We build lasers and instruments into customers' cabinets, and each one needs its own circulating water at a set temperature.
We want a rack-mount thermoelectric chiller to ship with them, 2,000 a year.

1. It fits a 19-inch cabinet to IEC 60297 / EIA-310 in 4U, stands on the cabinet's rails and bolts to the front posts. It reaches no more than 350 mm behind the posts' face, and 40 mm in front so that the door shuts.
2. It cools by at least 180 W with water and room air at 25 °C, and heats by at least 500 W. Set temperatures run from 15 to 50 °C, held within 0.1 °C, in rooms up to 30 °C.
3. Its heat goes to the room air, in at the front and out at the rear. Other equipment sits close above, below and beside it.
4. It circulates at least 2.5 L/min. Our hoses end in R1/4 male fittings and connect at the rear.
5. It holds at least 1 L. The user fills it and reads its level from the front, and drains it at the rear, without moving it.
6. The liquid is water or 20% ethylene glycol. No copper or aluminium may touch it.
7. Drips and condensation leave at the rear through one tube of 8 mm bore and never reach mains parts.
8. It runs on 100 to 240 V through an IEC 60320 C14 inlet and draws no more than 500 W. Serial line and alarms use D-sub 9 and D-sub 15 sockets.
9. If flow stops or it overheats, heating and cooling stop even when the controller has hung.
10. It weighs no more than 18 kg dry. Two people lift it by its sides, and the lifting points bear four times its filled weight (IEC 61010-1).
11. Factory cost is at most 900 euros, with at most 80,000 euros of tooling.

## Design

## What 4U leaves for 180 W

The case is 430 x 300 x 176 mm. Inside the cover there are 427.6 mm of width. These choices set the layout:

| Choice | Taken | Rejected, and why |
|---|---|---|
| Electrics | On a shelf above the thermal core | Beside it: tank 81 + air duct 200 + supply 120 = 401 mm, which leaves 26.6 mm for a pump 44 mm across, hoses and drive board |
| Modules | Six of 40 x 40 mm | Five: 5 x 37 W less about 17 W of pump heat is 168 W, below target |
| Module wiring | Two strings of three, 3 x 7.7 = 23.1 V | One string of six needs 46 V, and so a second voltage beside the 24 V of pump and fans |
| Liquid plate | Stainless, channel milled and lidded | Stainless tube in an aluminium block: 8 mm tube bent at 12 mm radius gives four passes in 100 mm; the milled channel gives eight |
| Heat sink | Skived | Extruded: gaps 2.4 mm wide and 72 mm deep are 30:1, too slender for an extrusion die |
| Tank | Translucent, blown in one piece | Welded stainless needs a separate sight glass and its seals |

## Water low and left, mains high and right

The tank stands at the left behind the front panel. A screw cap and a slot over a rib in the tank's wall give filling and level. Tank outlet and pump inlet share one height, 34 mm, so the pump stays flooded. The pump is magnetically driven and has no shaft seal.

The shelf lies 111 mm up. Supply, mains inlet, rocker breaker and drive board sit above it. Its left edge turns up into a splash wall that reaches 172.4 mm, between tank and electrics.

The core stacks up under the shelf: fins from 2 mm, sink face at 86, modules to 90, plate and lid to 103, foam to 109, top foam to 111.

## Clamping six modules evenly

Eight M4 screws at 1.3 kN press on six modules: 10,400 N / 9,600 mm² = 1.1 MPa on average, where such modules want 1 to 2 MPa. The middle one of each row shares both its screws and may get only 1,300 N / 1,600 mm² = 0.8 MPa, so the screws' load has to be worked out anew. Conical washers keep the load as the stack grows with heat. Plastic shoulder bushes keep the screws from carrying heat back into the plate.

Stainless conducts poorly, so the channel floor is 2 mm. It costs about 222 W / 0.0096 m² x 0.002 m / 15 W/mK = 3 K. The channel is 6 mm wide and 9.5 mm deep. The temperature sensor sits in a dry well brazed across the outlet, so it needs no seal.

A foam gasket between the modules and a foam jacket round the plate keep damp air off most of the cold metal.

## Air through the fins and nowhere else

The module current is held to 14 A: 14 x 24 + 58 W for pump and fans = 394 W, or 438 W of mains at 90% efficiency. With 200 W lifted from the water, about 640 W goes to the air.

Two 80 mm fans push through 61 fins. The duct leaves 2.4 mm beside the sink. A baffle, with the shelf as roof, confines the fans to the main grille. At an estimated 3 m³/min the air warms by at most 640 / (1.2 x 1005 x 0.05) = 11 K. The supply's own fan draws through a separate upper grille.

## Catching every joint

All twelve hose joints lie over one tray. Long collars on the plate's barbs and long necks on the ports bring the hoses there. The tray's spout leaves at the rear. Studs pass through bosses as high as its rim.

## Stopping without the processor

A level switch, a flow switch, a thermostat on the plate and one on the sink carry, in series, the coil current of a relay in the module feed. Any of them opens it.

## Pieces, materials and processes

The tooling limit decides the case. Eleven sheet designs are cut and bent on standard tools, so mould money goes only where shape needs it.

| Pieces | Material | Process and what it asks |
|---|---|---|
| Base, duct, shelf, flow bracket, tank strap, strap post | galvanised steel DX51D, 1.2 | laser, bend; corner reliefs |
| Rear panel | galvanised steel DX51D, 1.2 | turret punch, bend |
| Front panel, cover | steel DC01, 1.2 | turret punch, bend, powder coat |
| Rack ears | steel DC01, 2 | laser, bend, powder coat |
| Air baffle | aluminium 5052-H32, 1.2 | laser, bend |
| Handles; backing bars | stainless 304; steel S235 | bend, tap, polish; saw, drill, zinc |
| Drip tray; grips; cap | ABS V0; ABS; PP | injection mould; draft, even walls |
| Tank | HDPE | blow mould; round corners |
| Keypad | silicone | compression mould |
| Heat sink | aluminium 6063-T6 | skive, mill, tap |
| Liquid plate, lid | stainless 304 | laser, mill, vacuum braze, grind; lands of 3 mm |
| Barbs, ports, sensor well | stainless 304 | turn |
| Gaskets, foams; overlay | EPDM, closed-cell foam; PET | steel-rule die |
| Boards | FR4 | etch and assemble |

Modules, fans, pump, 600 W supply, switches, sensor, hoses, drain valve and connectors are bought.

## Order of assembly

1. Braze plate, lid, barbs and well; grind the module face; leak test at 3 bar.
2. Screw the sink into the duct. Add modules, gasket, plate, clamp screws, foams, baffle and fans.
3. Fix tray, tank and pump to the base, then lower the core in. Lay the thermostats' leads and stick the top foam over the lid foam.
4. Slide the rear panel home, two of its barbs into their hoses and its return hose onto the tank. Close the clips and leak test before any mains part goes in.
5. Fit the shelf with supply and breaker, then drive board, inlet, sockets and leads.
6. Add front panel, cover, grips, ears and cap.

## Check against the brief

1. **Rack: met.** It is 176 mm high, where 4U gives 177.8 mm. It reaches 341 mm behind the posts' face, drain valve included, and 35 mm in front. Slots are on 465 x 101.6 mm. Width over the ears is the standard's 482.6 mm, with 3.8 mm of steel beyond each slot; ears 0.7 mm wider would make it 484 mm and could foul tight cabinet trim.
2. **Heat and temperature: to be tested.** Estimates are 205 W of cooling and 590 W of heating. Cooling falls in warm rooms, to about 155 W at 35 °C. Control within 0.1 °C needs a test. The spec therefore claims 15 to 50 °C in rooms up to 30 °C and no more.
3. **Air path: met.** Front to rear only: cover and base have no vents.
4. **Flow: to be tested.** The pump is rated 4 L/min at 1 bar; the barbs' bore is 6.5 mm. The Rc1/4 ports match the fittings.
5. **Tank: met on volume and level; filling and draining to be tested.** The neck points straight forward, so a bent funnel must come with the unit; it isn't in the model yet. It holds 1.3 L at the top of the level window. A stainless ball valve closes the drain port; with a plug alone, water would run out until the user's drain fitting is screwed in. The valve takes 30 of the 39 mm left behind the port, and the plug sits in its outlet in case the lever is knocked. An estimated 0.06 L stays in the tank after draining.
6. **Wetted materials: met as listed, the pump's inside to be confirmed.** Stainless with nickel braze, EPDM, HDPE, PP, the PTFE of vent and drain valve, and the pump's PPS. The pump's maker must confirm its shaft and bearings.
7. **Drips: met for hoses and most of the tank, missed at the front, at the ports and at the sink, open if a hose comes off.** Hose drips and most of the tank's sweat leave by the tray, whose 9 mm spout takes the tube of 8 mm bore; the tank's neck and level rib stand ahead of it and can drip at the front. A gutter through the front panel must lead these drips back to the tray. Its shape has to be worked out, as it can let them go only in the 3 mm between the tray's front wall and the tank. The ports run on bare for 18 mm behind the tray and can sweat inside the case, though below all mains parts. Foam must close over them as far as the rear panel; its shape has to clear the tray's rim, 1.5 mm below the ports' necks, and the way down to the rear panel's nuts. The holes in the lid foam would leave the thermostat's top and a little of the plate bare over the duct, so a top foam fills the 2 mm left under the shelf; a run with water at 15 °C in damp air at 30 °C must show that so thin a layer stays dry. With 590 W of heating from 394 W of supply, the sink is colder than the room air, and in damp air its fins can sweat onto the base, outside the tray. A drain from there to the same tube has to be designed. A hose that comes off overruns the tray, which holds about 0.4 L. The drive board must stop the pump when the level switch opens. The tank can still lose 1.3 - 0.06 = 1.2 L, and a tray for that would rise above the drain port; the spill stays below all mains parts, but it can reach equipment underneath. This stays open: the tank's outlets need shut-offs that close when a hose comes off.
8. **Sockets met, power to be tested.** The supply takes 100 to 240 V. An estimated 438 W at the current limit.
9. **Safe stop: wired, to be tested.** The relay belongs on the drive board, whose circuit is not in the program. Run dry at full heat with the flow switch stuck, the module faces may pass 100 °C before the plate's thermostat opens. The level switch is therefore in the relay's loop, so that an empty tank opens it too; a low tank then also stops cooling. It comes first in the loop, where the drive board can read it alone.
10. **Mass met, lifting to be tested.** The pieces add up to 14.6 kg dry, and to about 15 kg with leads and the boards' parts. Filled, 16.3 x 9.81 x 4 / 2 = 320 N on each grip if the mass is centred between them; the spec sets 340 N, enough for 13 mm off the middle. Core and supply stand to the right and put the centre an estimated 15 to 20 mm off the middle when filled, so the right grip bears about 350 N and the spec's load must be raised. The pieces' moments put the centre of mass at an estimated 147 mm from the front when filled and 150 mm when dry, so the grips sit at 148 mm. At 101 mm they would be 46 mm ahead of it, and the rear would sag when lifted. At 142 mm up they clear the shelf's side flange and the mains leads. A weighing must confirm the centre.
11. **Cost: not costed.** Tool-free sheet parts, die-cut foams and bought electrics serve it; quotes must show that 900 euros a unit and 80,000 euros of tooling suffice.

## Open points

- The model below has no filling funnel, no gutter at the front, no foam over the ports, no shut-offs at the tank and no drain under the sink yet.
- Its release waits for these, for the drive board's circuit and for the sums, quotes and tests named above.

design.py (build123d, millimetres) builds the pieces and their assembly, and ends with product, the parts list, where each made piece names the folder of its shop programs. Part 1 of 3:

FILE: design.py
"""Air-cooled thermoelectric liquid chiller for a 19-inch rack: 4U, 200 W of cooling."""
from math import cos, radians

from build123d import *

# Case. Its sheet pieces share one origin, the middle of the lower front edge.
WIDTH, DEPTH, HEIGHT = 430, 300, 176
T, BEND_R = 1.2, 1.2  # sheet and inside radius
SETBACK = 1.5 * T + BEND_R  # from an outside corner to the end of its relief
SIDE, ROOF = WIDTH / 2 - T, HEIGHT - T  # inside of the cover
RETURN, LIP, REAR_LIP, SILL = 43, 12, 7, 18  # side, top and bottom flanges of the panels
BASE_SIDE_H, BASE_FRONT_H, INSIDE_HANDLES = 25, 23, 197
RELIEF, SEAM, CLINCH_EDGE = 6, 0.5, 7  # beside a flange; between sheets that shut air off; from a clinch nut to an edge
M3_CLEAR, M4_CLEAR, M4_WIDE, M5_CLEAR, WASHER_T = 3.4, 4.5, 5, 5.8, 0.8
CLINCH_D, STANDOFF_D = {3: 4.2, 4: 5.4}, {3: 4.2, 4: 7.1}  # holes for self-clinching nuts and standoffs by thread
EAR_W, EAR_T, EAR_LEG, EAR_NOTCH = 26.3, 2, 28, 18
RACK_X, RACK_Z, RACK_SLOT = 465, 101.6, (10, 7)  # IEC 60297 / EIA-310, 4U
HANDLE_X, HANDLE_Z, HANDLE_SPAN, HANDLE_OUT, HANDLE_D, HANDLE_R = 204.5, 68, 100, 33, 8, 12
M5_DRILL, HANDLE_TAP, HANDLE_DRILL, BACKER = 4.2, 8.5, 10.5, (12, 111, 5)
GRIP_Y, GRIP_Z, GRIP_RIM, GRIP_BODY = 148, 142, (100, 26), (88, 20)  # at the centre of mass
GRIP_DEEP, GRIP_WALL, GRIP_WINGS, GRIP_CATCH, GRIP_JAW = 18, 2, (95.4, 14), 1.4, T + 0.35  # the jaw takes sheet and powder

# Front
SLOT, SLOT_ROW = (26, 4), 30
GRILLE_X, GRILLE_Z, GRILLE_SPAN, GRILLE_COLUMNS, UPPER_GRILLE_Z = -8.5, 34, 200, 29, 137.5
ROCKER_X, ROCKER_Z, ROCKER_BEZEL, ROCKER_HOLE, ROCKER_THROW = 188, 146.5, (20, 40), (17, 35), 20
PANEL_X, OVERLAY_Z, OVERLAY, OVERLAY_T = -64, 100.5, (91, 119), 0.25
LCD_Z, LCD_BEZEL, LCD_VIEW = 131, (79, 34), (60, 24)
KEY_Z, KEY, KEY_PITCH, KEY_PROUD, KEY_PLAY = 85.5, 12, 18, 1.3, 1
PANEL_BOARD, PANEL_BOARD_Z, PANEL_HOLES, PANEL_GAP, BOARD_T = (92, 94), 111, (50, 86), 10, 1.6
KEY_SWITCH_H, KEY_WALL, KEY_WEB, KEY_GAP, KEY_TILT = 7, 1.5, 0.5, 0.2, 3

# Tank and cap
TANK_X, NECK_Z = -164, 136
NECK_D, NECK_PITCH, NECK_THREAD, CAP_THREAD = 38, 3, 12, 10  # bottle thread 38 x 3
CAP_D, CAP_H, CAP_GAP, CAP_WALL, CAP_RIBS, CAP_DISH, CAP_BOSS = 44, 22, 1, 2.5, 36, 24, 28
SEAL_T, SEAL_SQUEEZE = 2, 0.3
SEAL_Z = CAP_H - CAP_WALL - SEAL_T
CAP_LEAD_IN = SEAL_Z + SEAL_T / 2 - CAP_THREAD
NECK_END = -(CAP_GAP + SEAL_Z + SEAL_SQUEEZE)
LEVEL_Z, LEVEL_RIB, LEVEL_R = 72, (18, 70), 5
TANK_SIDES, TANK_Y, TANK_Z, TANK_R, TANK_WALL = (-31, 50), (10, 205), (9, 166), 9, 3  # 1.3 L at the top of the level rib
TANK_HEEL_R, TANK_OUT_Y, TANK_RETURN_Z, VENT_Y, FLOAT_Y, FLOAT_HOLE, TANK_BOSS = 26, 65, 92, 55, 145, 22, 1
NOZZLE_D, NOZZLE_OUT, STEM_D, FLOAT_DOWN, FLOAT_H, FLOAT_TRAVEL = 21, 4, 8, 80, 18, 10
STRAP_Y, STRAP_W, STRAP_FOOT, STRAP_GROOVE, TANK_PAD_T = 105, 36, 15.5, 1.5, 8
STRAP_EDGES = (STRAP_Y - STRAP_W / 2, STRAP_Y + STRAP_W / 2)

# Liquid circuit
HOSE_BORE, HOSE_D, HOSE_R, SLEEVE_D, BARB_D, BARB_L, BARB_BEAD, BARB_BORE = 8, 14, 25, 26, 9, 18, 10, 6.5
PORT_X, PORT_Z = (-67, -97, TANK_X), 20  # out, in, drain
PORT_HEX, PORT_OUT, PORT_D, PORT_FLATS, PORT_SHANK, PORT_NECK_D, PORT_REACH = 19, 13, 16, 14.5, 12, 13, 26
RC_D, RC_MINOR, RC_PITCH, RC_TAPER, RC_DEEP, RC_RELIEF = 13.157, 11.445, 1.337, 1 / 16, 10.5, 2  # ISO 7-1 Rc1/4 with a free run-out
RC_RUN = RC_DEEP + RC_RELIEF / 2
RC_END_D = RC_D - RC_RUN * RC_TAPER  # taper threads are drawn plain at the major diameter of their small end
VALVE_OUT, VALVE_LEVER = 30, 22  # behind the drain port; from the valve's stem
PUMP_X, PUMP_Y, PUMP_Z, PUMP_FOOT, PUMP_FOOT_Y, PUMP_BOLTS, PUMP_PAD_T = -63, 123, 34, (68, 40), 50, 56, 2
PUMP_OUTLET = (-12, 11, 21)
FLOW_Y, FLOW_Z, FLOW_BODY, FLOW_BACK, FLOW_TAP, FLOW_FOOT = 230, 82, 34, 13, 10.5, 20
SPIGOT_FLANGE, PORT_WASHER_T, PORT_NUT, PUMP_FOOT_T = 3, 2.5, (22, 6), 2.5
TRAY_X, TRAY_Y, TRAY_BAY_X, TRAY_BAY_Y, TRAY_TOP, TRAY_WALL = (-210.5, -25), (5, 281), -9.5, (100, 250), 12, 2
SPOUT_X, SPOUT_D, SPOUT_BORE = -200, 9, 6
SPOUT_Z = T + TRAY_WALL + SPOUT_BORE / 2 + 0.1

# Thermal core: six modules at 7.7 V and 6.4 A cool by about 205 W net, water and air at 25 C, or heat by 590 W
CORE_X, CORE_Y, CORE_Z = 92, 175, 86  # middle of the sink's top face
FINS, FIN_T, FIN_PITCH, FIN_H, SINK_BASE, SINK_L = 61, 0.8, 3.2, 72, 12, 150
SINK_W = (FINS - 1) * FIN_PITCH + FIN_T
M4_DRILL, M4_DRILL_DEEP, M4_TAP_DEEP = 3.3, 10, 8.5
MODULE, MODULE_T, MODULE_PITCH, MODULE_ROWS, MODULE_LEADS, GASKET_T = 40, 4, 54, 46, 32, 6
PLATE, PLATE_T, LID_T, JACKET, FOAM_T, EDGE_FOAM_H = (180, 100), 11.5, 1.5, (200, 114), 6, 12
CHANNEL_W, CHANNEL_FLOOR, CHANNEL_X, CHANNEL_Y = 6, 2, 68, sorted(s * y for s in (-1, 1) for y in (5, 14, 32, 41))
BUSH_HOLE, BUSH_FLANGE, DISC_SPRING_T = 6, 1, 1
SOCKET_Y, SOCKET_Z, SOCKET_D, SOCKET_DEEP, BARB_COLLAR = CHANNEL_Y[-1], 6, 8, 6, 24  # the collar brings the hose over the tray
BARB_COLLAR_D, BARB_SHANK_D, BARB_SHANK = 11, SOCKET_D - 0.1, SOCKET_DEEP - 1
WELL_HOLE, WELL_IN, WELL_D, WELL_OUT, WELL_BORE, WELL_FLOOR, WELL_TAP, WELL_DRILL = 3.3, 11.5, 8, 7, 1.6, 1.2, 4, 5.2
WELL_STEM = WELL_HOLE - 0.1
STAT_HEX, STAT_H, STAT_STUD, STAT_DRILL, STAT_HOLE = 10, 6, 6, 7.5, 14
PLATE_Z = CORE_Z + MODULE_T
MODULES = [(i * MODULE_PITCH, j * MODULE_ROWS / 2) for j in (-1, 1) for i in (-1, 0, 1)]
CLAMPS = [(i * MODULE_PITCH / 2, j * MODULE_ROWS / 2) for j in (-1, 1) for i in (-3, -1, 1, 3)]
CHANNEL = [(i * CHANNEL_X, y) for k, y in enumerate(CHANNEL_Y) for i in ((1, -1) if k % 2 else (-1, 1))]
SINK_MOUNTS = [(x, y) for y in (-70.5, 70.5) for x in (-80, 80)]
SINK_STAT, PLATE_STAT = (-MODULE_PITCH, -68), MODULES[1]  # the plate's thermostat stands over the middle of a module
SENSOR_X = -MODULE_PITCH
DUCT_W, DUCT_Y, DUCT_WINDOW, DUCT_FOOT, BAFFLE_X = 200, 68, (184, 116), 16, -13
EXHAUST, EXHAUST_Z, EXHAUST_PITCH, EXHAUST_COLUMNS = (26, 8), 40, 11, 18
FAN, FAN_DEEP, FAN_BOLTS, FAN_BORE, FAN_PITCH, FAN_Z = 80, 38, 71.5, 76, 90, 44

# Electrics
SHELF_RISE, SHELF_Y, SHELF_SIDE_Y, SPLASH_X, ARM_H, BRACKET_X = 25, (30, 282), (154, 250), -78, 12, (172, 210)
SHELF_Z, SPLASH_TOP = CORE_Z + SHELF_RISE, ROOF - T - BEND_R
TOP_FOAM_T = SHELF_Z - PLATE_Z - PLATE_T - LID_T - FOAM_T  # fills the gap under the shelf
SUPPLY, SUPPLY_X, SUPPLY_Y, SUPPLY_BOLTS = (120, 215, 50), 111, 116, (64, 194)
COLLAR_X, COLLAR, COLLAR_T = 116.5, (88, 29), 10  # round the upper grille
DRIVE_BOARD, DRIVE_X, DRIVE_Y, DRIVE_HOLES = (116, 160), -13, 165, (106, 150)
INLET_X, INLET_Z, INLET_HOLE, INLET_BOLTS, EARTH_X, EARTH_Z = 173, 131, (28, 32), 40, (184, 148), 160  # IEC 60320 C14
DSUB_X, DSUBS = -27, {9: (126, 16.9, 25), 15: (146, 25.2, 33.3)}  # IEC 60807-3, by pins: height, shell, screw centres
DSUB_ROOM, DSUB_HIGH, DSUB_SLOT = 3.6, 11.4, 3.2  # its cut-out for mounting from behind, which passes the plug's shell
DSUB_PITCH, DSUB_ROWS, DSUB_CUPS = 2.74, 2.84, 12  # its contacts, and how far their solder cups reach behind the flange
INLET_FLANGE, TAB_T, TAB_L, TOOTHED_T, LUG_L = 3, 0.8, 8, 0.5, 13
PLUG_PITCH, PANEL_PLUG = 2.5, (-26, -9)
PLUGS = {"supply": (38, 73), "modules": (-9.5, 73), "alarm": (-52, -16), "serial": (-52, -41), "panel": (-52, -56),
         **{name: (x, -74) for name, x in (("sensor", -44), ("level", -36), ("flow", -26), ("plate", -13), ("sink", -3),
                                           ("fan 1", 9), ("fan 2", 22), ("pump", 37))}}  # pin 1 of each, on the drive board
LCD_HEADER_Y = -LCD_BEZEL[1] / 2 - 1.5

# Ways and holds for the wiring
GROMMET_HOLE = 22  # its bore of 19 passes each plug beside the leads that are already in
MOUNT, MOUNT_HOLE = (8, 10, 4), 4.8
CLIP_BORE, CLIP_W, CLIP_T, CLIP_REACH = 6.4, 10, 1.2, 10
LEAD_WAY, LEAD_WINDOW, STAT_WAY = 3, (148, 140), 4  # channels in the gasket; the duct's edge stands back from them; slot in the lid foam
LEAD_SEAL = (MODULE_LEADS - LEAD_WAY, (JACKET[1] - MODULE_ROWS - MODULE) / 2)
LEAD_BED = LEAD_SEAL[1] - 2
DECK_Z, SENSOR_LANE_Z, ALARM_LANE_Z, SERIAL_LANE_Z, FEED_Y = CORE_Z + T, 154, 144, 164, 260

RIGHT, LEFT, BACK, FRONT, UP, DOWN = (1, 0, 0), (-1, 0, 0), (0, 1, 0), (0, -1, 0), (0, 0, 1), (0, 0, -1)
CUT, ACROSS = Mode.SUBTRACT, Rot(0, 0, 90)


def seat(way, x, y, z):
    """A place whose z axis points the given way."""
    return Plane((x, y, z), x_dir=BACK if way[0] else RIGHT, z_dir=way).location


def grid(place, dx, dy, nx=2, ny=2):
    return [place * Pos((i - (nx - 1) / 2) * dx, (j - (ny - 1) / 2) * dy) for i in range(nx) for j in range(ny)]


def lifted(places, z):
    return [place * Pos(0, 0, z) for place in places]


def behind(places, deep):
    return [place * Rot(180, 0, 0) for place in lifted(places, -deep)]


def both_sides(*spots):
    return [seat((s, 0, 0), s * WIDTH / 2, y, z) for s in (1, -1) for y, z in spots]


# Where the units sit
CORE, PLATE_AT = Pos(CORE_X, CORE_Y, CORE_Z), Pos(CORE_X, CORE_Y, PLATE_Z)
EDGE_FOAM_AT = PLATE_AT * Pos(0, 0, PLATE_T + LID_T - EDGE_FOAM_H)
CAP_AT = seat(FRONT, TANK_X, -CAP_GAP, NECK_Z)
ROCKER_AT = seat(FRONT, ROCKER_X, T, ROCKER_Z)
LCD_AT, KEYPAD_AT, PANEL_BOARD_AT = (seat(FRONT, PANEL_X, PANEL_GAP, z) for z in (LCD_Z, KEY_Z, PANEL_BOARD_Z))
HANDLES = [seat(FRONT, s * HANDLE_X, 0, HANDLE_Z) for s in (1, -1)]
GRIPS = both_sides((GRIP_Y, GRIP_Z))
FANS = grid(seat(FRONT, CORE_X, DUCT_Y - T, FAN_Z), FAN_PITCH, 0, ny=1)
SUPPLY_AT, DRIVE_AT = Pos(SUPPLY_X, SUPPLY_Y, SHELF_Z + T), Pos(DRIVE_X, DRIVE_Y, SHELF_Z + PANEL_GAP)
INLET_AT, EARTH_STUDS = seat(BACK, INLET_X, DEPTH, INLET_Z), [seat(FRONT, x, DEPTH, EARTH_Z) for x in EARTH_X]
DSUB_AT = {pins: seat(BACK, DSUB_X, DEPTH - T, z) for pins, (z, _, _) in DSUBS.items()}
MODULE_AT = [Pos(x, y) * Rot(0, 0, 0 if y > 0 else 180) for x, y in MODULES]  # hot side down, leads outward
LEAD_SEALS = [p * Pos(0, (MODULE + LEAD_SEAL[1]) / 2) for p in MODULE_AT]
PORTS = [seat(FRONT, x, DEPTH, PORT_Z) for x in PORT_X]
PUMP_AT, FLOW_AT = Pos(PUMP_X, PUMP_Y, PUMP_Z), Pos(PORT_X[1], FLOW_Y, FLOW_Z)
TANK_AT, SPOUT_AT = Pos(TANK_X, 0, 0), seat(FRONT, SPOUT_X, DEPTH + PORT_OUT, SPOUT_Z)
TANK_SPIGOTS = [seat(RIGHT, TANK_SIDES[1], TANK_OUT_Y, PUMP_Z), *[seat(BACK, 0, TANK_Y[1] + NOZZLE_OUT, z) for z in (TANK_RETURN_Z, PORT_Z)]]
TANK_FLOAT, TANK_VENT = (Pos(0, y, TANK_Z[1] + TANK_BOSS) for y in (FLOAT_Y, VENT_Y))
FLOAT_AT = TANK_AT * TANK_FLOAT * Pos(0, 0, -FLOAT_DOWN - FLOAT_H)
STRAP_X = (TANK_X + TANK_SIDES[0] + STRAP_GROOVE, TANK_X + TANK_SIDES[1] - STRAP_GROOVE)  # inside of its legs
SOCKETS = [seat(LEFT, -PLATE[0] / 2, s * SOCKET_Y, SOCKET_Z) for s in (-1, 1)]
PLATE_SENSOR = seat(BACK, SENSOR_X, PLATE[1] / 2, SOCKET_Z)
THERMOSTATS = [PLATE_AT * Pos(*PLATE_STAT, PLATE_T + LID_T), CORE * Pos(*SINK_STAT)]

# Where the fasteners sit
FOOT_SCREWS = [seat(FRONT, x, 0, 16) for x in (-190, 0, 190)]
HEAD_SCREWS = [seat(FRONT, PANEL_X, 0, SPLASH_TOP - CLINCH_EDGE), seat(FRONT, BRACKET_X[1] - CLINCH_EDGE, 0, 165)]
COVER_Y, COVER_Z = 35, (17, 166.5)
COVER_FRONT = both_sides(*[(COVER_Y, z) for z in COVER_Z])
COVER_BASE, COVER_REAR = (both_sides((DEPTH - COVER_Y, z)) for z in COVER_Z)
COVER_SHELF = [seat(RIGHT, WIDTH / 2, 162, 120.5)]
EAR_SCREWS = both_sides(*[(16, HEIGHT / 2 + z) for z in (-48, 0, 48)])
HANDLE_FEET = [p for at in HANDLES for p in grid(at, 0, HANDLE_SPAN, nx=1)]
# each fan sits on two studs below; its two screws, above the base's lip, come out from the front
FAN_SCREWS, FAN_STUDS = ([p for at in FANS for p in grid(at * Pos(0, s * FAN_BOLTS / 2), FAN_BOLTS, 0, ny=1)] for s in (1, -1))
SINK_SCREWS = [CORE * Pos(x, y, T) for x, y in SINK_MOUNTS]
BUSHES = [PLATE_AT * Pos(x, y, PLATE_T + LID_T) for x, y in CLAMPS]
SHELF_POSTS = [Pos(x, y, CORE_Z) for x, y in ((5, 82), (178, 82), (5, 272), (145, 272))]
SUPPLY_SCREWS = grid(seat(DOWN, SUPPLY_X, SUPPLY_Y, SHELF_Z), *SUPPLY_BOLTS)
DRIVE_POSTS = grid(Pos(DRIVE_X, DRIVE_Y, SHELF_Z), *DRIVE_HOLES)
PANEL_POSTS = grid(seat(BACK, PANEL_X, 0, PANEL_BOARD_Z), *PANEL_HOLES)
INLET_SCREWS = grid(INLET_AT, INLET_BOLTS, 0, ny=1)
JACK_SCREWS = [p for pins, at in DSUB_AT.items() for p in grid(at * Pos(0, 0, T), DSUBS[pins][2], 0, ny=1)]
FLOW_MOUNTS = grid(seat(LEFT, -FLOW_BACK, 0, 0), 22, 0, ny=1)
FLOW_SCREWS = [FLOW_AT * p for p in lifted(FLOW_MOUNTS, T)]
FLOW_STUDS = grid(seat(FRONT, PORT_X[1] - FLOW_BACK - 12, DEPTH, FLOW_Z), 0, 18, nx=1)
REAR_STUDS = [Pos(x, DEPTH - 13) for x in (-183, -49, 202)]
DUCT_STUDS = grid(Pos(CORE_X, CORE_Y), DUCT_W + DUCT_FOOT, 182)
STRAP_STUDS = [Pos(STRAP_X[0] - 8.5, STRAP_Y), Pos(STRAP_X[1] + 8.5, STRAP_Y + 9)]
STRAP_SCREW = Pos(STRAP_X[1] + STRAP_FOOT - CLINCH_EDGE, STRAP_Y - 5, TANK_Z[1] + T)
PUMP_STUDS = grid(Pos(PUMP_X, PUMP_Y + PUMP_FOOT_Y), PUMP_BOLTS, 0, ny=1)
BASE_STUDS, TRAY_STUDS = REAR_STUDS + DUCT_STUDS, STRAP_STUDS + PUMP_STUDS
CLINCH_NUTS = {"Base": behind(FOOT_SCREWS + COVER_BASE, 2 * T), "Front panel": behind(COVER_FRONT + EAR_SCREWS, 2 * T),
               "Rear panel": behind(COVER_REAR, 2 * T), "Shelf": behind(HEAD_SCREWS + COVER_SHELF, 2 * T),
               "Duct": behind(FAN_SCREWS, 2 * T), "Strap post": behind([STRAP_SCREW], 2 * T)}

# Where the wiring passes and is held; a bundle runs along the x of its mount or clip
GROMMETS = {"pump": Pos(-27, 50, SHELF_Z + T), "fans": Pos(12, 50, SHELF_Z + T), "feed": Pos(-22, 264, SHELF_Z + T),
            "signals": seat(LEFT, SPLASH_X, 66, SENSOR_LANE_Z)}
TIE_MOUNTS = {
    "Duct": {"string 1": Pos(55, 77, DECK_Z), "string 2": Pos(183, 94, DECK_Z),
             **{f"feed {k}": Pos(x, FEED_Y, DECK_Z) for k, x in enumerate((183, 130, 50, 5), 1)},
             "stat 1": Pos(66, 89, DECK_Z), "stat 2": Pos(3, 93, DECK_Z), "probe 1": Pos(12, 288, DECK_Z),
             "pump": seat(LEFT, CORE_X - DUCT_W / 2, 95, 66)},
    "Air baffle": {"fan 1": seat(FRONT, 45, DUCT_Y - T, 97), "fan 2": seat(FRONT, 45 + FAN_PITCH, DUCT_Y - T, 97),
                   "riser": seat(LEFT, BAFFLE_X, 50, 88) * ACROSS},
    "Shelf": {**{f"mains {k}": Pos(x, y, SHELF_Z + T) * ACROSS for k, (x, y) in enumerate(((198, 203), (181, 106)), 1)},
              "mains 3": Pos(154, 254, SHELF_Z + T), "24 V": Pos(55, 268, SHELF_Z + T),
              **{name: seat(LEFT, SPLASH_X, y, 124) * ACROSS for name, y in (("probe 2", 270), ("panel", 62))},
              **{name: seat(LEFT, SPLASH_X, y, SENSOR_LANE_Z) for name, y in (("probe 3", 248), ("sensors 1", 165), ("sensors 2", 102))},
              **{f"alarm {k}": seat(RIGHT, SPLASH_X + T, y, ALARM_LANE_Z) for k, y in enumerate((224, 180), 1)},
              **{f"serial {k}": seat(RIGHT, SPLASH_X + T, y, SERIAL_LANE_Z) for k, y in enumerate((238, 150), 1)}}}
MOUNT_AT = {name: place for mounts in TIE_MOUNTS.values() for name, place in mounts.items()}
CLIPS = grid(seat(RIGHT, CORE_X + DUCT_W / 2, CORE_Y, 66), 80, 0, ny=1)  # on flush studs, as the fins stand close behind this wall
CLIP_EYE = seat(RIGHT, 0, CLIP_REACH, CLIP_BORE / 2 + CLIP_T)


# Features, each added to the piece that is being built
def block(xs, ys, zs, mode=Mode.ADD):
    with Locations((min(xs), min(ys), min(zs))):
        Box(*(max(v) - min(v) for v in (xs, ys, zs)), align=Align.MIN, mode=mode)


def rod(d, z0, z1, at=(Pos(),), mode=Mode.ADD):
    with Locations(*lifted(at, (z0 + z1) / 2)):
        Cylinder(d / 2, z1 - z0, mode=mode)


def pad(size, z0, z1, at=(Pos(),), r=0, grow=0, taper=0, mode=Mode.ADD):
    """A rectangle with corners of radius r, extruded from z0 to z1."""
    with BuildSketch(*lifted(at, z0)) as sketch:
        w, h = size[0] + grow, size[1] + grow
        RectangleRounded(w, h, r) if r else Rectangle(w, h)
    extrude(sketch.sketch, z1 - z0, taper=taper, mode=mode)


def slots(size, z0, z1, at, mode=CUT):
    with BuildSketch(*lifted(at, z0)) as sketch:
        SlotOverall(*size)
    extrude(sketch.sketch, z1 - z0, mode=mode)


def hexagon(flats, z0, z1, mode=Mode.ADD):
    with BuildSketch(Plane.XY.offset(z0)) as sketch:
        RegularPolygon(flats / 2, 6, major_radius=False)
    extrude(sketch.sketch, z1 - z0, mode=mode)


def turned(*outline, at=Pos(), mode=Mode.ADD):
    """An outline of (radius, height), revolved."""
    with BuildSketch(at * Plane.XZ.location) as sketch:
        Polygon(*outline, align=None)
    revolve(sketch.sketch, Axis(at), mode=mode)


def flange(start, end, back, rise, height, t=T):
    """A right-angle bend and its leg. start to end is the outside corner; the parent sheet lies toward back."""
    start, end, back, rise = (Vector(v) for v in (start, end, back, rise))
    with BuildSketch(Plane(start, x_dir=back, z_dir=back.cross(rise))) as section:
        root = 1.5 * t + BEND_R
        Polygon((0, 0), (root, 0), (root, t), (t, t), (t, height), (0, height), align=None)
        fillet(section.vertices().sort_by_distance((t, t))[0], BEND_R)
        fillet(section.vertices().sort_by_distance((0, 0))[0], BEND_R + t)
    extrude(section.sketch, (end - start).length, dir=(end - start).normalized())


def pierce(places, d):
    rod(d, -4, 4, places, CUT)


def vents(y, columns, heights):
    pitch = GRILLE_SPAN / (GRILLE_COLUMNS - 1)
    slots(SLOT, -T, T, [seat(FRONT, GRILLE_X + i * pitch, y, z) * Rot(0, 0, 90) for i in columns for z in heights])


def keys(at, z0, z1, grow=0, mode=Mode.ADD):
    """Three function keys, and one long key for down and up."""
    pad((KEY, KEY), z0, z1, grid(at * Pos(-KEY_PITCH, 0), KEY_PITCH, 0, 3, 1), 1.5, grow, mode=mode)
    slots((KEY_PITCH + KEY + grow, KEY + grow), z0, z1, [at * Pos(1.5 * KEY_PITCH, 0)], mode)


BARB = [(BARB_D / 2, 0), (BARB_D / 2, 10), (BARB_BEAD / 2, 12), (BARB_BEAD / 2, 13), (HOSE_BORE / 2, BARB_L)]


def barb(at):
    turned((0, 0), *BARB, (0, BARB_L), at=at)


def tapped(places, d, deep, drill, drill_deep):
    rod(d, -deep, 0, places, CUT)
    rod(drill, -drill_deep, 0, places, CUT)


# Case
def make_base():
    edge = SIDE - SETBACK
    with BuildPart() as base:
        block((-edge, edge), (T + SETBACK, DEPTH), (0, T))
        flange((-INSIDE_HANDLES, T, 0), (INSIDE_HANDLES, T, 0), BACK, UP, BASE_FRONT_H)
        for s in (1, -1):
            flange((s * SIDE, RETURN + 2, 0), (s * SIDE, DEPTH - SETBACK, 0), (-s, 0, 0), UP, BASE_SIDE_H)
        pierce(CLINCH_NUTS["Base"], CLINCH_D[4])
        pierce(BASE_STUDS + TRAY_STUDS, 4)
    return base.part


def make_front_panel():
    edge, top = SIDE - SETBACK, ROOF - SETBACK
    with BuildPart() as panel:
        block((-edge, edge), (0, T), (0, top))
        flange((-edge, 0, ROOF), (edge, 0, ROOF), DOWN, BACK, LIP)
        for s in (1, -1):
            flange((s * SIDE, 0, 0), (s * SIDE, 0, top), (-s, 0, 0), BACK, RETURN)
            block((s * SIDE, s * (SIDE - T)), (2 * LIP, RETURN), (top, ROOF - BEND_R))
        pierce(CLINCH_NUTS["Front panel"], CLINCH_D[4])
        pierce(FOOT_SCREWS + HEAD_SCREWS, M4_WIDE)
        pierce(HANDLE_FEET, M5_CLEAR)
        pierce(PANEL_POSTS, STANDOFF_D[3])
        pierce([CAP_AT], CAP_D + 3)
        pad(LEVEL_RIB, -T, 0, [seat(FRONT, TANK_X, 0, LEVEL_Z)], LEVEL_R, grow=2, mode=CUT)
        pad(ROCKER_BEZEL, 0, T, [ROCKER_AT], grow=1.5, mode=CUT)
        pad(LCD_BEZEL, 0, PANEL_GAP, [LCD_AT], grow=1.5, mode=CUT)
        keys(KEYPAD_AT, 0, PANEL_GAP, KEY_PLAY, CUT)
        vents(0, range(GRILLE_COLUMNS), [GRILLE_Z + k * SLOT_ROW for k in range(3)])
        vents(0, range(12, 24), [UPPER_GRILLE_Z])
    return panel.part


def make_rear_panel():
    edge, top, spout = SIDE - SETBACK, ROOF - SETBACK, SPOUT_D / 2 + 2
    with BuildPart() as panel:
        block((-edge, edge), (DEPTH - T, DEPTH), (T + SETBACK, top))
        flange((-edge, DEPTH, ROOF), (edge, DEPTH, ROOF), DOWN, FRONT, REAR_LIP)
        flange((SPOUT_X + spout, DEPTH, T), (edge, DEPTH, T), UP, FRONT, SILL)
        block((-edge, SPOUT_X + spout), (DEPTH - T, DEPTH), (0, SPOUT_Z + spout), CUT)
        # open slots: the panel slides home from behind, its barbs into their hoses
        pad((M4_WIDE, SILL), T, 2 * T, [p * Pos(0, (M4_WIDE - SILL) / 2) for p in REAR_STUDS], mode=CUT)
        for s in (1, -1):
            flange((s * SIDE, DEPTH, BASE_SIDE_H + 2), (s * SIDE, DEPTH, top), (-s, 0, 0), FRONT, RETURN)
            block((s * SIDE, s * (SIDE - T)), (DEPTH - 2 * LIP, DEPTH - RETURN), (top, ROOF - BEND_R))
        pierce(CLINCH_NUTS["Rear panel"], CLINCH_D[4])
        pierce(INLET_SCREWS, CLINCH_D[3])
        pierce(EARTH_STUDS + FLOW_STUDS, 4)
        pad(INLET_HOLE, -T, 0, [INLET_AT], mode=CUT)
        for pins, (_, shell, screws) in DSUBS.items():
            pad((shell + DSUB_ROOM, DSUB_HIGH), 0, T, [DSUB_AT[pins]], 2.5, mode=CUT)
            slots((screws + DSUB_SLOT + 0.2, DSUB_SLOT), 0, T, [DSUB_AT[pins]])
        with BuildSketch(*PORTS):  # the flats hold each port while its nut is drawn up
            Circle(PORT_D / 2 + 0.15)
            Rectangle(2 * PORT_D, PORT_FLATS + 0.2, mode=Mode.INTERSECT)
        extrude(amount=T, mode=CUT)
        slots(EXHAUST, 0, T, grid(seat(FRONT, CORE_X, DEPTH, EXHAUST_Z) * Rot(0, 0, 90), SLOT_ROW, EXHAUST_PITCH, 2, EXHAUST_COLUMNS))
        vents(DEPTH, range(2, 21), [INLET_Z])
    return panel.part


def make_cover():
    with BuildPart() as cover:
        block((SETBACK - WIDTH / 2, WIDTH / 2 - SETBACK), (0, DEPTH), (ROOF, HEIGHT))
        for s in (1, -1):
            flange((s * WIDTH / 2, 0, HEIGHT), (s * WIDTH / 2, DEPTH, HEIGHT), (-s, 0, 0), DOWN, HEIGHT - 2)
        pierce(COVER_FRONT + COVER_BASE + COVER_REAR + COVER_SHELF + EAR_SCREWS, M4_WIDE)
        for size in (GRIP_BODY, GRIP_WINGS):
            pad(size, -T, 0, GRIPS, grow=0.4, mode=CUT)
    return cover.part


def make_ear():
    x = WIDTH / 2
    with BuildPart() as ear:
        block((x + 1, x + EAR_W), (0, EAR_T), (0, HEIGHT))
        fillet(ear.edges().filter_by(Axis.Y), 1.5)
        block((x, x + 1.5 * EAR_T + BEND_R), (0, EAR_T), (EAR_NOTCH - EAR_T, HEIGHT - EAR_NOTCH + EAR_T), CUT)  # bend reliefs
        flange((x, 0, EAR_NOTCH), (x, 0, HEIGHT - EAR_NOTCH), RIGHT, BACK, EAR_LEG, EAR_T)
        slots(RACK_SLOT, -EAR_T, 0, grid(seat(FRONT, RACK_X / 2, 0, HEIGHT / 2), 0, RACK_Z, nx=1))
        pierce(EAR_SCREWS, M4_CLEAR)
    return ear.part


def make_duct():
    left, right, top = CORE_X - DUCT_W / 2, CORE_X + DUCT_W / 2, CORE_Z + T
    y0, y1, sill = DUCT_Y + SETBACK, DEPTH - T - SEAM, DEPTH - SILL - 2
    bay = (TRAY_BAY_Y[0] - 2, TRAY_BAY_Y[1] + 2)
    with BuildPart() as duct:
        block((left + SETBACK, right - SETBACK), (y0, y1), (CORE_Z, top))
        flange((left + SETBACK, DUCT_Y, top), (right - SETBACK, DUCT_Y, top), BACK, DOWN, CORE_Z - 0.2)
        for s, x in ((-1, left), (1, right)):
            flange((x, y0, top), (x, y1, top), (-s, 0, 0), DOWN, CORE_Z - SETBACK)
            block((x, x - s * T), (DUCT_Y, y0), (T + SETBACK, top - RELIEF))  # shuts the corner against the baffle
            for foot in ([(y0, sill)] if s > 0 else [(y0, bay[0]), (bay[1], sill)]):
                flange(*[(x - s * T, y, T) for y in foot], UP, (s, 0, 0), DUCT_FOOT)
        block((left, left + T), (bay[0] + RELIEF, bay[1] - RELIEF), (T + SEAM, T + SETBACK))
        for window in (DUCT_WINDOW, LEAD_WINDOW):
            pad(window, 0, T, [CORE], mode=CUT)
        pierce(FANS, FAN_BORE)
        pierce(CLINCH_NUTS["Duct"], CLINCH_D[4])
        pierce(FAN_STUDS + CLIPS, 4)
        pierce(TIE_MOUNTS["Duct"].values(), MOUNT_HOLE)
        pierce(SINK_SCREWS, M4_CLEAR)
        pierce(THERMOSTATS[1:], STAT_HOLE)
        pierce(DUCT_STUDS, M4_WIDE)
        pierce(SHELF_POSTS, STANDOFF_D[4])
    return duct.part


def make_baffle():  # with the shelf over it, it leaves the fans only the main grille to draw from
    low, top = T + SEAM, SHELF_Z - SEAM
    with BuildPart() as baffle:
        block((BAFFLE_X + SETBACK, SIDE - SEAM), (DUCT_Y - T, DUCT_Y), (low, top))
        flange((BAFFLE_X, DUCT_Y, low), (BAFFLE_X, DUCT_Y, top), RIGHT, FRONT, DUCT_Y - T - SEAM)
        block((SIDE - 2 * T, SIDE), (0, DUCT_Y), (0, BASE_SIDE_H + 1), CUT)
        block((BAFFLE_X, SIDE), (0, 3 * T), (0, BASE_FRONT_H + 1), CUT)
        pierce(FANS, FAN_BORE)
        pierce(FAN_SCREWS + FAN_STUDS, M4_CLEAR)
        pierce(TIE_MOUNTS["Air baffle"].values(), MOUNT_HOLE)
    return baffle.part


def make_shelf():
    z, top, (y0, y1) = SHELF_Z, SPLASH_TOP, SHELF_Y
    with BuildPart() as shelf:
        block((SPLASH_X + SETBACK, SIDE - SETBACK), (y0, y1), (z, z + T))
        flange(*[(SIDE, y, z) for y in SHELF_SIDE_Y], LEFT, UP, SILL)
        # splash wall toward the tank, with an arm over the display
        flange((SPLASH_X, y0, z), (SPLASH_X, y1, z), RIGHT, UP, top - z)
        block((SPLASH_X, SPLASH_X + T), (T + SETBACK, y0), (top - ARM_H, top))
        flange((SPLASH_X, T, top - ARM_H), (SPLASH_X, T, top), BACK, RIGHT, PANEL_X + CLINCH_EDGE - SPLASH_X)
        pad((2 * CLINCH_EDGE,) * 2, -2 * T, -T, HEAD_SCREWS[:1])
        # roof of the fans' intake, and bracket for the rocker
        block((BAFFLE_X, BRACKET_X[0] - RELIEF), (T + SEAM, y0), (z, z + T))
        block((BAFFLE_X, INSIDE_HANDLES), (T + SETBACK, y0), (z, z + T))
        block((BAFFLE_X, SIDE - SETBACK), (T + BACKER[2] + 2, y0), (z, z + T))
        flange((BRACKET_X[0], T, z), (INSIDE_HANDLES, T, z), BACK, UP, top - z)
        block((INSIDE_HANDLES, BRACKET_X[1]), (T, 2 * T), (HANDLE_Z + BACKER[1] / 2 + 1.5, top))
        pad(ROCKER_HOLE, -T, 0, [ROCKER_AT], mode=CUT)
        pierce(CLINCH_NUTS["Shelf"], CLINCH_D[4])
        pierce(lifted(SHELF_POSTS, SHELF_RISE) + SUPPLY_SCREWS, M4_WIDE)
        pierce(DRIVE_POSTS, STANDOFF_D[3])
        pierce(GROMMETS.values(), GROMMET_HOLE)
        pierce(TIE_MOUNTS["Shelf"].values(), MOUNT_HOLE)
    return shelf.part


def tray_form(inset):
    """The solid within the tray's skin, or so far inside it. Its bay reaches under the plate's barbs."""
    (x0, x1), (y0, y1), (bay0, bay1) = TRAY_X, TRAY_Y, TRAY_BAY_Y
    with BuildPart() as form:
        with BuildSketch(Plane.XY.offset(TRAY_TOP)) as rim:
            Polygon((x0, y0), (x1, y0), (x1, bay0), (TRAY_BAY_X, bay0), (TRAY_BAY_X, bay1), (x1, bay1), (x1, y1), (x0, y1), align=None)
            fillet(rim.vertices(), 4)
            if inset:
                offset(amount=-inset)
        extrude(amount=T + inset - TRAY_TOP, taper=2)
        fillet(form.edges().group_by(Axis.Z)[0], TRAY_WALL + 0.6 - inset)
    return form.part


def make_drip_tray():  # the studs pass through bosses as high as the rim; leaks and sweat leave by the spout
    floor, spout = T + TRAY_WALL, DEPTH + PORT_OUT - TRAY_Y[1]
    with BuildPart() as tray:
        add(tray_form(0))
        turned((0, 0), (SPOUT_D / 2 - 0.3, 0), (SPOUT_D / 2, spout + 3), (0, spout + 3), at=SPOUT_AT)
        add(tray_form(TRAY_WALL), mode=CUT)
        turned((0, 0), (SPOUT_BORE / 2 + 0.3, 0), (SPOUT_BORE / 2, spout + 3), (0, spout + 3), at=SPOUT_AT, mode=CUT)
        pad((1.6, PUMP_FOOT[1]), floor, TRAY_TOP, PUMP_STUDS, taper=1)
        for stud in TRAY_STUDS:
            turned((0, floor), (4.8, floor), (4.6, TRAY_TOP), (0, TRAY_TOP), at=stud)
            turned((0, T), (2.8, T), (2.6, TRAY_TOP), (0, TRAY_TOP), at=stud, mode=CUT)
    return tray.part


def make_flow_bracket():
    x, y, (z0, z1) = PORT_X[1] - FLOW_BACK, DEPTH - T, (FLOW_Z - FLOW_BODY / 2, FLOW_Z + FLOW_BODY / 2)
    with BuildPart() as bracket:
        block((x - T, x), (FLOW_Y - 18, y - SETBACK), (z0, z1))
        flange((x, y, z0), (x, y, z1), FRONT, LEFT, FLOW_FOOT)
        pierce(FLOW_SCREWS + FLOW_STUDS, M4_WIDE)
    return bracket.part


def make_tank_strap():
    (y0, y1), x, top = STRAP_EDGES, STRAP_X[0], TANK_Z[1] + T
    with BuildPart() as strap:
        block((x - T + SETBACK, STRAP_X[1] + STRAP_FOOT), STRAP_EDGES, (TANK_Z[1], top))
        flange((x - T, y0, top), (x - T, y1, top), RIGHT, DOWN, top - TRAY_TOP - SETBACK)
        flange((x, y0, TRAY_TOP), (x, y1, TRAY_TOP), UP, LEFT, STRAP_FOOT)
        pierce([*lifted(STRAP_STUDS, TRAY_TOP), STRAP_SCREW], M4_WIDE)
    return strap.part


def make_strap_post():  # its head stops short of the foot's nut, to let a socket by
    (y0, y1), x = STRAP_EDGES, STRAP_X[1]
    with BuildPart() as post:
        block((x, x + T), STRAP_EDGES, (TRAY_TOP + SETBACK, TANK_Z[1] - SETBACK))
        for z, back, end in ((TRAY_TOP, UP, y1), (TANK_Z[1], DOWN, STRAP_SCREW.position.Y + CLINCH_EDGE)):
            flange((x, y0, z), (x, end, z), back, RIGHT, STRAP_FOOT)
        pierce(CLINCH_NUTS["Strap post"], CLINCH_D[4])
        pierce(lifted(STRAP_STUDS, TRAY_TOP), M4_WIDE)
    return post.part


def make_handle():
    y, z = HANDLE_SPAN / 2, HANDLE_OUT - HANDLE_D / 2
    with BuildPart() as handle:
        with BuildLine():
            FilletPolyline((0, -y, 0), (0, -y, z), (0, y, z), (0, y, 0), radius=HANDLE_R)
        with BuildSketch(Pos(0, -y)):
            Circle(HANDLE_D / 2)
        sweep()
        tapped(grid(Rot(180, 0, 0), 0, HANDLE_SPAN, nx=1), 5, HANDLE_TAP, M5_DRILL, HANDLE_DRILL)
    return handle.part


def make_handle_backer():  # spreads a sideways knock on the handle along the panel
    with BuildPart() as backer:
        pad(BACKER, 0, BACKER[2])
        rod(M5_CLEAR, 0, BACKER[2], grid(Pos(), 0, HANDLE_SPAN, nx=1), CUT)
    return backer.part


def make_grip():
    x, root, tip = GRIP_BODY[0] / 2 - 1, GRIP_WINGS[0] / 2 - 0.2, GRIP_WINGS[0] / 2 + GRIP_CATCH
    with BuildPart() as grip:
        pad(GRIP_RIM, 0, GRIP_WALL, r=1.5)
        pad(GRIP_BODY, 0, -GRIP_DEEP, r=2.5, taper=1)
        with BuildSketch(Plane.XZ):  # a snap wing at each end, for four times the unit's weight
            Polygon((x, -GRIP_DEEP), (root, -GRIP_DEEP), (tip, -GRIP_JAW), (tip - GRIP_WALL, -GRIP_JAW),
                    (root - GRIP_WALL, 3 - GRIP_DEEP), (x, 3 - GRIP_DEEP), align=None)
            mirror(about=Plane.YZ)
        extrude(amount=GRIP_WINGS[1] / 2, both=True)
        pad(GRIP_BODY, GRIP_WALL, GRIP_WALL - GRIP_DEEP, r=1, grow=-2 * GRIP_WALL, taper=1, mode=CUT)
        fillet(grip.edges(Select.LAST).group_by(Axis.Z)[0], 0.6)
    return grip.part


# Operator panel
def make_overlay():
    with BuildPart() as overlay:
        pad(OVERLAY, 0, OVERLAY_T, r=1)
        pad(LCD_BEZEL, 0, OVERLAY_T, [Pos(0, LCD_Z - OVERLAY_Z)], 1, mode=CUT)
        keys(Pos(0, KEY_Z - OVERLAY_Z), 0, OVERLAY_T, KEY_PLAY, CUT)
    return overlay.part


def make_keypad():
    cells, web = grid(Pos(), KEY_PITCH, 0, 5, 1), PANEL_GAP - T - KEY_WEB
    with BuildPart() as keypad:
        pad((5 * KEY_PITCH, KEY_PITCH), 0, PANEL_GAP - T, r=2, grow=KEY_WALL)
        pad((KEY_PITCH, KEY_PITCH), 0, web, cells, 1, grow=-KEY_WALL, mode=CUT)  # a cell and a pip over each switch
        rod(6, KEY_SWITCH_H + KEY_GAP, web, cells)
        keys(Pos(), PANEL_GAP - T, PANEL_GAP + KEY_PROUD)
        fillet(keypad.edges().group_by(Axis.Z)[-1], 0.5)
    return keypad.part


def make_board(size, holes):
    with BuildPart() as board:
        pad(size, 0, BOARD_T)
        pierce(grid(Pos(), *holes), 3.2)
    return board.part


def make_panel_board():
    return make_board(PANEL_BOARD, PANEL_HOLES)


def make_drive_board():
    return make_board(DRIVE_BOARD, DRIVE_HOLES)


# Tank
def tank_form(inset):
    """The solid within the tank's skin, or so far inside it."""
    (y0, y1), (z0, z1) = TANK_Y, TANK_Z
    with BuildPart() as form:
        with BuildSketch(seat(RIGHT, 0, (y0 + y1) / 2, (z0 + z1) / 2)) as parting:
            Rectangle(y1 - y0 - 2 * inset, z1 - z0 - 2 * inset)
            for end, radius in ((0, TANK_HEEL_R), (-1, TANK_R)):
                fillet(parting.vertices().group_by(Axis.Y)[end], radius - inset)
        extrude(amount=TANK_SIDES[1] - inset, taper=1)  # drafted both ways from the parting
        mirror(about=Plane.YZ)
        split(bisect_by=Plane.YZ.offset(TANK_SIDES[0] + inset))
        for end, radius in ((0, TANK_R - 2), (-1, TANK_R - 1)):
            fillet(form.edges().group_by(Axis.X)[end], radius - inset)
        for s, x in zip((1, -1), TANK_SIDES):  # grooves for the strap
            with BuildSketch(Pos(x + s * inset, STRAP_Y) * Rot(0, 0, -90 * s)):
                Trapezoid(STRAP_W + 10, STRAP_GROOVE, 20, align=(Align.CENTER, Align.MIN))
            extrude(amount=z1, mode=CUT)
        with Locations(*lifted([TANK_FLOAT, TANK_VENT], -inset - TANK_BOSS)):  # flat seats
            Cone(20, 14, 2 * TANK_BOSS)
        rod(NOZZLE_D - 2 * inset, -TANK_HEEL_R, -inset, TANK_SPIGOTS[1:])  # the return, and the drain level with the floor
        fillet(form.edges(Select.NEW), 0.5 + inset)
        pad(LEVEL_RIB, -y0 - 5, 1 - inset, [seat(FRONT, 0, 0, LEVEL_Z)], LEVEL_R - inset, -2 * inset)
        fillet(form.edges(Select.NEW), 1.5 + inset)
        fillet(form.edges().group_by(Axis.Y)[0], LEVEL_R - 1 - inset)
        rod(NECK_D - 2 * inset, -y0 - 5, -NECK_END, [seat(FRONT, 0, 0, NECK_Z)])
        fillet(form.edges(Select.NEW), 1.5 + inset)
    return form.part


def make_tank():
    with BuildPart() as tank:
        add(tank_form(0))
        add(tank_form(TANK_WALL), mode=CUT)
        pierce([*TANK_SPIGOTS, TANK_VENT], BARB_BEAD)
        pierce([TANK_FLOAT], FLOAT_HOLE)
    return tank.part


def make_cap():
    r, dish, boss, under = CAP_D / 2, CAP_DISH / 2, CAP_BOSS / 2, CAP_H - CAP_WALL
    with BuildPart() as cap:
        turned((NECK_D / 2 + 0.7, 0), (r, 0), (r - 0.4, CAP_H - 1.5), (r - 1.9, CAP_H), (dish + 3, CAP_H), (dish + 2.3, CAP_H + 1),
               (dish + 0.7, CAP_H + 1), (dish - 1, CAP_H - 3), (6, CAP_H - 3), (5.5, CAP_H - 2.5), (0, CAP_H - 2.5),
               (0, under - 3), (boss - 1, under - 3), (boss, SEAL_Z), (boss, under), (NECK_D / 2, under), (NECK_D / 2, CAP_LEAD_IN),
               (NECK_D / 2 + 0.5, CAP_LEAD_IN - 1))
        fillet(cap.edges().filter_by(GeomType.CIRCLE).filter_by_position(Axis.Z, under - 0.1, under + 0.1), 0.7)
        with PolarLocations(r - 0.6, CAP_RIBS):
            Cone(1.2, 0.8, CAP_H - 2.5, align=(Align.CENTER, Align.CENTER, Align.MIN))
    return cap.part


def make_ring(outside, bore, thick):
    with BuildPart() as ring:
        rod(outside, 0, thick)
        rod(bore, 0, thick, mode=CUT)
    return ring.part


def make_cap_gasket():  # stretched over the cap's boss, and captive behind its thread
    return make_ring(NECK_D - 0.5, CAP_BOSS - 0.8, SEAL_T)

def make_tank_pad():  # soft sponge at its free height; the strap squeezes it by 30%
    with BuildPart() as cushion:
        pad((66, 140), 0, TANK_PAD_T, r=3)
    return cushion.part


def make_supply_collar():  # leads the upper grille to the supply's fan; at its free height, squeezed by a quarter
    with BuildPart() as collar:
        pad(COLLAR, 0, COLLAR_T, r=3, grow=2 * COLLAR_T)
        pad(COLLAR, 0, COLLAR_T, r=1, mode=CUT)
    return collar.part


def make_pump_pad():
    with BuildPart() as cushion:
        pad(PUMP_FOOT, 0, PUMP_PAD_T, r=3)
        pierce(grid(Pos(), PUMP_BOLTS, 0, ny=1), M4_CLEAR)
    return cushion.part


def make_port():
    corner = PORT_HEX / 2 / cos(radians(30))
    with BuildPart() as port:
        turned((0, -PORT_OUT), (PORT_HEX / 2, -PORT_OUT), (corner, corner - PORT_HEX / 2 - PORT_OUT), (corner, 0), (0, 0))
        hexagon(PORT_HEX, -PORT_OUT, 0, Mode.INTERSECT)
        turned((0, 0), (PORT_D / 2, 0), (PORT_D / 2, PORT_SHANK - 1), (PORT_D / 2 - 1, PORT_SHANK), (0, PORT_SHANK))
        for s in (1, -1):
            block((-PORT_D, PORT_D), (s * PORT_FLATS / 2, s * PORT_D), (0, PORT_SHANK), CUT)
        rod(PORT_NECK_D, PORT_SHANK, PORT_REACH)  # brings the hose over the tray
        barb(Pos(0, 0, PORT_REACH))
        rod(BARB_BORE, -PORT_OUT, PORT_REACH + BARB_L, mode=CUT)
        rod(RC_END_D, -PORT_OUT, RC_DEEP + RC_RELIEF - PORT_OUT, mode=CUT)
    return port.part


# Thermal core
def make_heat_sink():
    with BuildPart() as sink:
        pad((SINK_W, SINK_L), -SINK_BASE, 0)
        pad((FIN_T, SINK_L), -SINK_BASE - FIN_H, -SINK_BASE, grid(Pos(), FIN_PITCH, 0, FINS, 1))
        tapped([Pos(*p) for p in (*CLAMPS, *SINK_MOUNTS, SINK_STAT)], 4, M4_TAP_DEEP, M4_DRILL, M4_DRILL_DEEP)
    return sink.part


def make_liquid_plate():
    with BuildPart() as plate:
        pad(PLATE, 0, PLATE_T)
        with BuildSketch(Plane.XY.offset(CHANNEL_FLOOR)):
            for a, b in zip(CHANNEL, CHANNEL[1:]):
                SlotCenterPoint((Vector(a) + Vector(b)) / 2, b, CHANNEL_W)
        extrude(amount=PLATE_T, mode=CUT)
        rod(BUSH_HOLE, 0, PLATE_T, [Pos(*p) for p in CLAMPS], CUT)
        for place in SOCKETS:
            turned((0, 0), (SOCKET_D / 2, 0), (SOCKET_D / 2, -SOCKET_DEEP), (0, -SOCKET_DEEP - 0.3 * SOCKET_D), at=place, mode=CUT)
        rod(BARB_BORE, CHANNEL_X - PLATE[0] / 2, 0, SOCKETS, CUT)
        rod(WELL_HOLE, SOCKET_Y - PLATE[1] / 2, 0, [PLATE_SENSOR], CUT)
        tapped([Pos(*PLATE_STAT, PLATE_T)], 4, STAT_STUD, M4_DRILL, STAT_DRILL)
    return plate.part


def make_plate_lid():
    with BuildPart() as lid:
        pad(PLATE, 0, LID_T, r=1)
        pierce([Pos(*p) for p in CLAMPS], BUSH_HOLE)
        pierce([Pos(*PLATE_STAT)], M4_WIDE)
    return lid.part


def make_plate_barb():
    with BuildPart() as nipple:
        rod(BARB_SHANK_D, -BARB_SHANK, 0)
        rod(BARB_COLLAR_D, 0, BARB_COLLAR)
        barb(Pos(0, 0, BARB_COLLAR))
        rod(BARB_BORE, -SOCKET_DEEP, BARB_COLLAR + BARB_L, mode=CUT)
    return nipple.part


def make_sensor_well():  # brazed in across the outlet, so that the sensor needs no seal
    with BuildPart() as well:
        rod(WELL_STEM, -WELL_IN, 0)
        rod(WELL_D, 0, WELL_OUT)
        rod(WELL_BORE, WELL_FLOOR - WELL_IN, WELL_OUT, mode=CUT)
        tapped([Pos(0, 0, WELL_OUT)], 4, WELL_TAP, M4_DRILL, WELL_DRILL)
    return well.part


def make_vapour_gasket():  # at its free height; the plate squeezes it by a third
    with BuildPart() as gasket:
        pad(JACKET, 0, GASKET_T, r=3)
        pad((MODULE, MODULE), 0, GASKET_T, [Pos(*p) for p in MODULES], mode=CUT)
        pad(LEAD_SEAL, 0, GASKET_T, LEAD_SEALS, grow=2 * LEAD_WAY, mode=CUT)
        rod(M4_CLEAR, 0, GASKET_T, [Pos(*p) for p in CLAMPS], CUT)
    return gasket.part


def make_lead_seal():  # shuts the gasket between a module's leads, and leaves a channel for each
    with BuildPart() as seal:
        pad(LEAD_SEAL, 0, GASKET_T, r=1)
    return seal.part


def make_lid_foam():
    with BuildPart() as foam:
        pad(JACKET, 0, FOAM_T, r=3)
        rod(11, 0, FOAM_T, [Pos(*p) for p in (*CLAMPS, PLATE_STAT)], CUT)
        block((-STAT_WAY / 2, STAT_WAY / 2), (-JACKET[1] / 2, PLATE_STAT[1]), (0, FOAM_T), CUT)
    return foam.part


def make_top_foam():  # shuts the holes in the lid foam; the heads of the supply's screws reach through it
    with BuildPart() as foam:
        pad(JACKET, 0, TOP_FOAM_T, r=3)
        rod(10, 0, TOP_FOAM_T, [Pos(p.position.X - CORE_X, p.position.Y - CORE_Y) for p in SUPPLY_SCREWS], CUT)
    return foam.part


def make_edge_foams():  # a ring all round the plate, in three lengths that close on the barbs and the well
    with BuildPart() as foam:
        pad(JACKET, 0, EDGE_FOAM_H, r=3)
        pad(PLATE, 0, EDGE_FOAM_H, mode=CUT)
        for places, d in ((SOCKETS, BARB_COLLAR_D), ([PLATE_SENSOR], WELL_D)):
            pad((d - 2, 2 * EDGE_FOAM_H), 0, BARB_COLLAR, places, mode=CUT)
    return foam.solids().sort_by(SortBy.VOLUME)


# Bought units
def make_module():
    with BuildPart() as module:
        pad((MODULE, MODULE), 0, MODULE_T)
    return module.part


def make_fan_frame():
    with BuildPart() as frame:
        pad((FAN, FAN), 0, FAN_DEEP, r=4)
        rod(FAN_BORE, 0, FAN_DEEP, mode=CUT)
        rod(M4_CLEAR, 0, FAN_DEEP, grid(Pos(), FAN_BOLTS, FAN_BOLTS), CUT)
        pad((FAN, 3), 0, 4, [Rot(0, 0, 45), Rot(0, 0, -45)])
        rod(36, 0, 4)
        rod(10, 4, 30)
    return frame.part


def make_fan_rotor():
    with BuildPart() as rotor:
        rod(36, 5, 35)
        with Locations((0, 0, 20)), PolarLocations(25, 7):
            Box(21, 1.5, 30, rotation=(-40, 0, 0))
        rod(10.1, 5, 30, mode=CUT)
    return rotor.part


def make_pump():
    inlet, outlet, foot = seat(FRONT, 0, 0, 0), Pos(*PUMP_OUTLET), Pos(0, PUMP_FOOT_Y, TRAY_TOP + PUMP_PAD_T - PUMP_Z)
    with BuildPart() as pump:
        rod(44, -22, 0, [inlet])
        rod(38, -72, -22, [inlet])
        pad(PUMP_FOOT, 0, PUMP_FOOT_T, [foot], 3)
        pad((20, PUMP_FOOT[1]), 0, 8, [foot])
        pierce(grid(foot, PUMP_BOLTS, 0, ny=1), M4_WIDE)
        rod(13, -PUMP_OUTLET[2], 0, [outlet])
        for mouth, deep in ((inlet, 8), (outlet, PUMP_OUTLET[2])):
            barb(mouth)
            rod(BARB_BORE, -deep, BARB_L, [mouth], CUT)
        rod(34, -16, -6, [inlet], CUT)
    return pump.part


def make_flow_switch():
    half = FLOW_BODY / 2
    with BuildPart() as switch:
        block((-FLOW_BACK, 11), (-16, 16), (-half, half))
        barb(seat(UP, 0, 0, half))
        barb(seat(DOWN, 0, 0, -half))
        rod(BARB_BORE, -half - BARB_L, half + BARB_L, mode=CUT)
        rod(4, -FLOW_TAP, 0, FLOW_MOUNTS, CUT)
    return switch.part


def make_level_stem():
    end = -FLOAT_DOWN - FLOAT_H - FLOAT_TRAVEL - 2
    with BuildPart() as stem:
        hexagon(22, 1.5, 6)
        rod(STEM_D, end, 1.5)
        rod(18, 0, 2, [Pos(0, 0, z) for z in (-10, -FLOAT_DOWN, end)])
    return stem.part


def make_level_seal():
    stem, hole = STEM_D / 2, FLOAT_HOLE / 2 + 0.9
    with BuildPart() as seal:
        turned((stem, -8), (hole - 1.5, -8), (hole + 0.3, -TANK_WALL), (hole, -TANK_WALL), (hole, 0), (13.5, 0), (13.5, 1.5), (stem, 1.5))
    return seal.part
